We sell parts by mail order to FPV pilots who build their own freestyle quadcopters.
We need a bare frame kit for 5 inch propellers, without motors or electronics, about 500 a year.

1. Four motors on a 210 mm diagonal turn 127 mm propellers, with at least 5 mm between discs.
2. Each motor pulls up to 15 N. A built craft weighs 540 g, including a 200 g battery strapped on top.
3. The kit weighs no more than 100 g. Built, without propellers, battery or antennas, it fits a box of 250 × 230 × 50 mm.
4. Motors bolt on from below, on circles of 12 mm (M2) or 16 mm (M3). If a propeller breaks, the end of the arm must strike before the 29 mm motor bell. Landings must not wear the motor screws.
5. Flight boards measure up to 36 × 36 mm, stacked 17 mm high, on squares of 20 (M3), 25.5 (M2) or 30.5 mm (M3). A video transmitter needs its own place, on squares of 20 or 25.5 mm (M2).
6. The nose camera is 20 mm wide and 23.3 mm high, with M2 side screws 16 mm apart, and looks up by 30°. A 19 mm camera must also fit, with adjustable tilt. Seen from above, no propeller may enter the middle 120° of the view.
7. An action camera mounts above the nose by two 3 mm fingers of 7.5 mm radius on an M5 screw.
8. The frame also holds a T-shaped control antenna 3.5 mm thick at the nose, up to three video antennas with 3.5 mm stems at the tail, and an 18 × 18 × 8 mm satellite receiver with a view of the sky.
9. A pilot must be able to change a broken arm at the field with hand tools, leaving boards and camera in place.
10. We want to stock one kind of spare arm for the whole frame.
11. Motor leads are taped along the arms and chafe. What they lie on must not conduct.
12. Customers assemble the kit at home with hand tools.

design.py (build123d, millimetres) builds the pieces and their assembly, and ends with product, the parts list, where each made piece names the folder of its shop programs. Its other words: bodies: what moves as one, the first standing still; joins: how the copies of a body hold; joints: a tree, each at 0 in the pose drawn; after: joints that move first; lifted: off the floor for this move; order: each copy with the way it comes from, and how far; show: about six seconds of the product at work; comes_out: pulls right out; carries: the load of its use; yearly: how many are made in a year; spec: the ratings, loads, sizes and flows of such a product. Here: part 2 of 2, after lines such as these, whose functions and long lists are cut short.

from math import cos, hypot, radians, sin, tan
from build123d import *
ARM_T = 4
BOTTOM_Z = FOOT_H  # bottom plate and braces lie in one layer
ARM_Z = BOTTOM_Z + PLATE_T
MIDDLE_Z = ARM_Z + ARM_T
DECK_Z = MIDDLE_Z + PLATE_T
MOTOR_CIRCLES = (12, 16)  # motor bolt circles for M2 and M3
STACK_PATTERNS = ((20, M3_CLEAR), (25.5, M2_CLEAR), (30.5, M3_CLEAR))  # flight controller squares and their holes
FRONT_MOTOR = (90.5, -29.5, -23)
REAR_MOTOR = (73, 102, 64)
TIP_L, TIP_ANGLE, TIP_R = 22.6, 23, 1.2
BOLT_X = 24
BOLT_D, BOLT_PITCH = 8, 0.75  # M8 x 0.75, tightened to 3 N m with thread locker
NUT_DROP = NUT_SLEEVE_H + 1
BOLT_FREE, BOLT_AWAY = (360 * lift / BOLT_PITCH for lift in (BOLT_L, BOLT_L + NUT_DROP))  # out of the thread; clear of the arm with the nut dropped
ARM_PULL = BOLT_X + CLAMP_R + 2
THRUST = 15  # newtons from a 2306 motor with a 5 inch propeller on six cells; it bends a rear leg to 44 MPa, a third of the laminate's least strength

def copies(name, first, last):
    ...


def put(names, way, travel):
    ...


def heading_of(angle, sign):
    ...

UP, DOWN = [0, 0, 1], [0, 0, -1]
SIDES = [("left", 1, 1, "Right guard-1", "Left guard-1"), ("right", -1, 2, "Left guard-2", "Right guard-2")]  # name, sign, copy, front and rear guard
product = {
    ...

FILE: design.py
    "joins": [
        ["Battery pad-1", "Top plate-1", "glue"],  # self-adhesive
        # in a flying build the buyer's motor screws also clamp guard and brace to the arm
        *[[guard, f"Arm-{n}", "snap"] for _, _, n, *guards in SIDES for guard in guards],
        *[[f"Bolt cap-{n}", f"Arm bolt-{n}", "snap"] for _, _, n, _, _ in SIDES],
    ],
    # The kit is sold without motors, boards or cables. One bolt and its nut free a whole V arm for changing.
    # The arms are the spacers of the clamp and have no play: with its bolt out an arm is no longer squeezed, and slides.
    "joints": [joint for side, sign, *_ in SIDES for joint in (
        {"name": f"{side} nut", "type": "slide", "on": "frame", "moves": f"{side} nut", "at": [sign * BOLT_X, 0, BOTTOM_Z], "axis": DOWN,
         "range": [0, NUT_DROP], "comes_out": True, "lifted": True, "after": {f"{side} bolt": BOLT_FREE}},
        {"name": f"{side} bolt", "type": "screw", "on": f"{side} nut", "moves": f"{side} bolt", "at": [sign * BOLT_X, 0, DECK_Z], "axis": UP,
         "pitch": BOLT_PITCH, "range": [0, BOLT_AWAY], "comes_out": True},
        {"name": f"{side} arm", "type": "slide", "on": "frame", "moves": f"{side} arm", "at": [sign * BOLT_X, 0, ARM_Z + ARM_T / 2], "axis": [sign, 0, 0],
         "range": [0, ARM_PULL], "comes_out": True, "lifted": True, "after": {f"{side} bolt": BOLT_AWAY, f"{side} nut": NUT_DROP}})],
    "order": [
        {"put": ["Bottom plate-1"]},
        put(copies("Long standoff", 1, 2), UP, 10),
        put(copies("Screw", 1, 2), DOWN, 12),
        *[step for side, sign, n, front, rear in SIDES for step in (
            {"group": f"{side} arm", "steps": [{"put": [f"Arm-{n}"]}, put([f"Brace-{n}"], DOWN, 10),
                                               put([front], heading_of(FRONT_MOTOR[2] - TIP_ANGLE, sign), 35),
                                               put([rear], heading_of(REAR_MOTOR[2] + TIP_ANGLE, sign), 35)]},
            put([f"@{side} arm"], UP, 35))],
        put(["Arm key-1"], UP, 35),
        {"group": "deck", "steps": [{"put": ["Middle plate-1"]}, put(copies("Short standoff", 1, 4), UP, 10), put(copies("Screw", 3, 6), DOWN, 12)]},
        put(["@deck"], UP, 30),
        put(copies("Arm nut", 1, 2), DOWN, 10),
        put(copies("Arm bolt", 1, 2), UP, 35),
        put(copies("Bolt cap", 1, 2), UP, 20),
        put(["Canopy-1"], UP, 35),
        put(["Receiver tray-1"], UP, 30),
        put(["Antenna mount-1"], UP, 20),
        put(["Top plate-1"], UP, 20),
        put(copies("Countersunk screw", 1, 6), UP, 20),
        put(["Battery pad-1"], UP, 15),
    ],
    "show": [{"move": {f"{side} {joint}": to for joint, to in step.items()}, "seconds": 0.6} for side, *_ in SIDES
             for step in ({"bolt": BOLT_FREE}, {"bolt": BOLT_AWAY, "nut": NUT_DROP}, {"arm": ARM_PULL},
                          {"arm": 0}, {"bolt": BOLT_FREE, "nut": 0}, {"bolt": 0})],
    "carries": [{"on": ["Battery pad-1"], "newtons": 22}],  # a 200 g pack in a 540 g craft at full thrust
    "spec": {
        "grams": 85,
        "mates": [["Middle plate-1", f"holes {side}"] for side, _ in STACK_PATTERNS] + [["Arm-1", f"PCD {MOTOR_CIRCLES[1]}"]],
        "loads": [{"on": f"Arm-{n}", "newtons": THRUST, "way": UP, "at": [sign * x, y, MIDDLE_Z]}
                  for _, sign, n, _, _ in SIDES for x, y, _ in (FRONT_MOTOR, REAR_MOTOR)],
    },
}
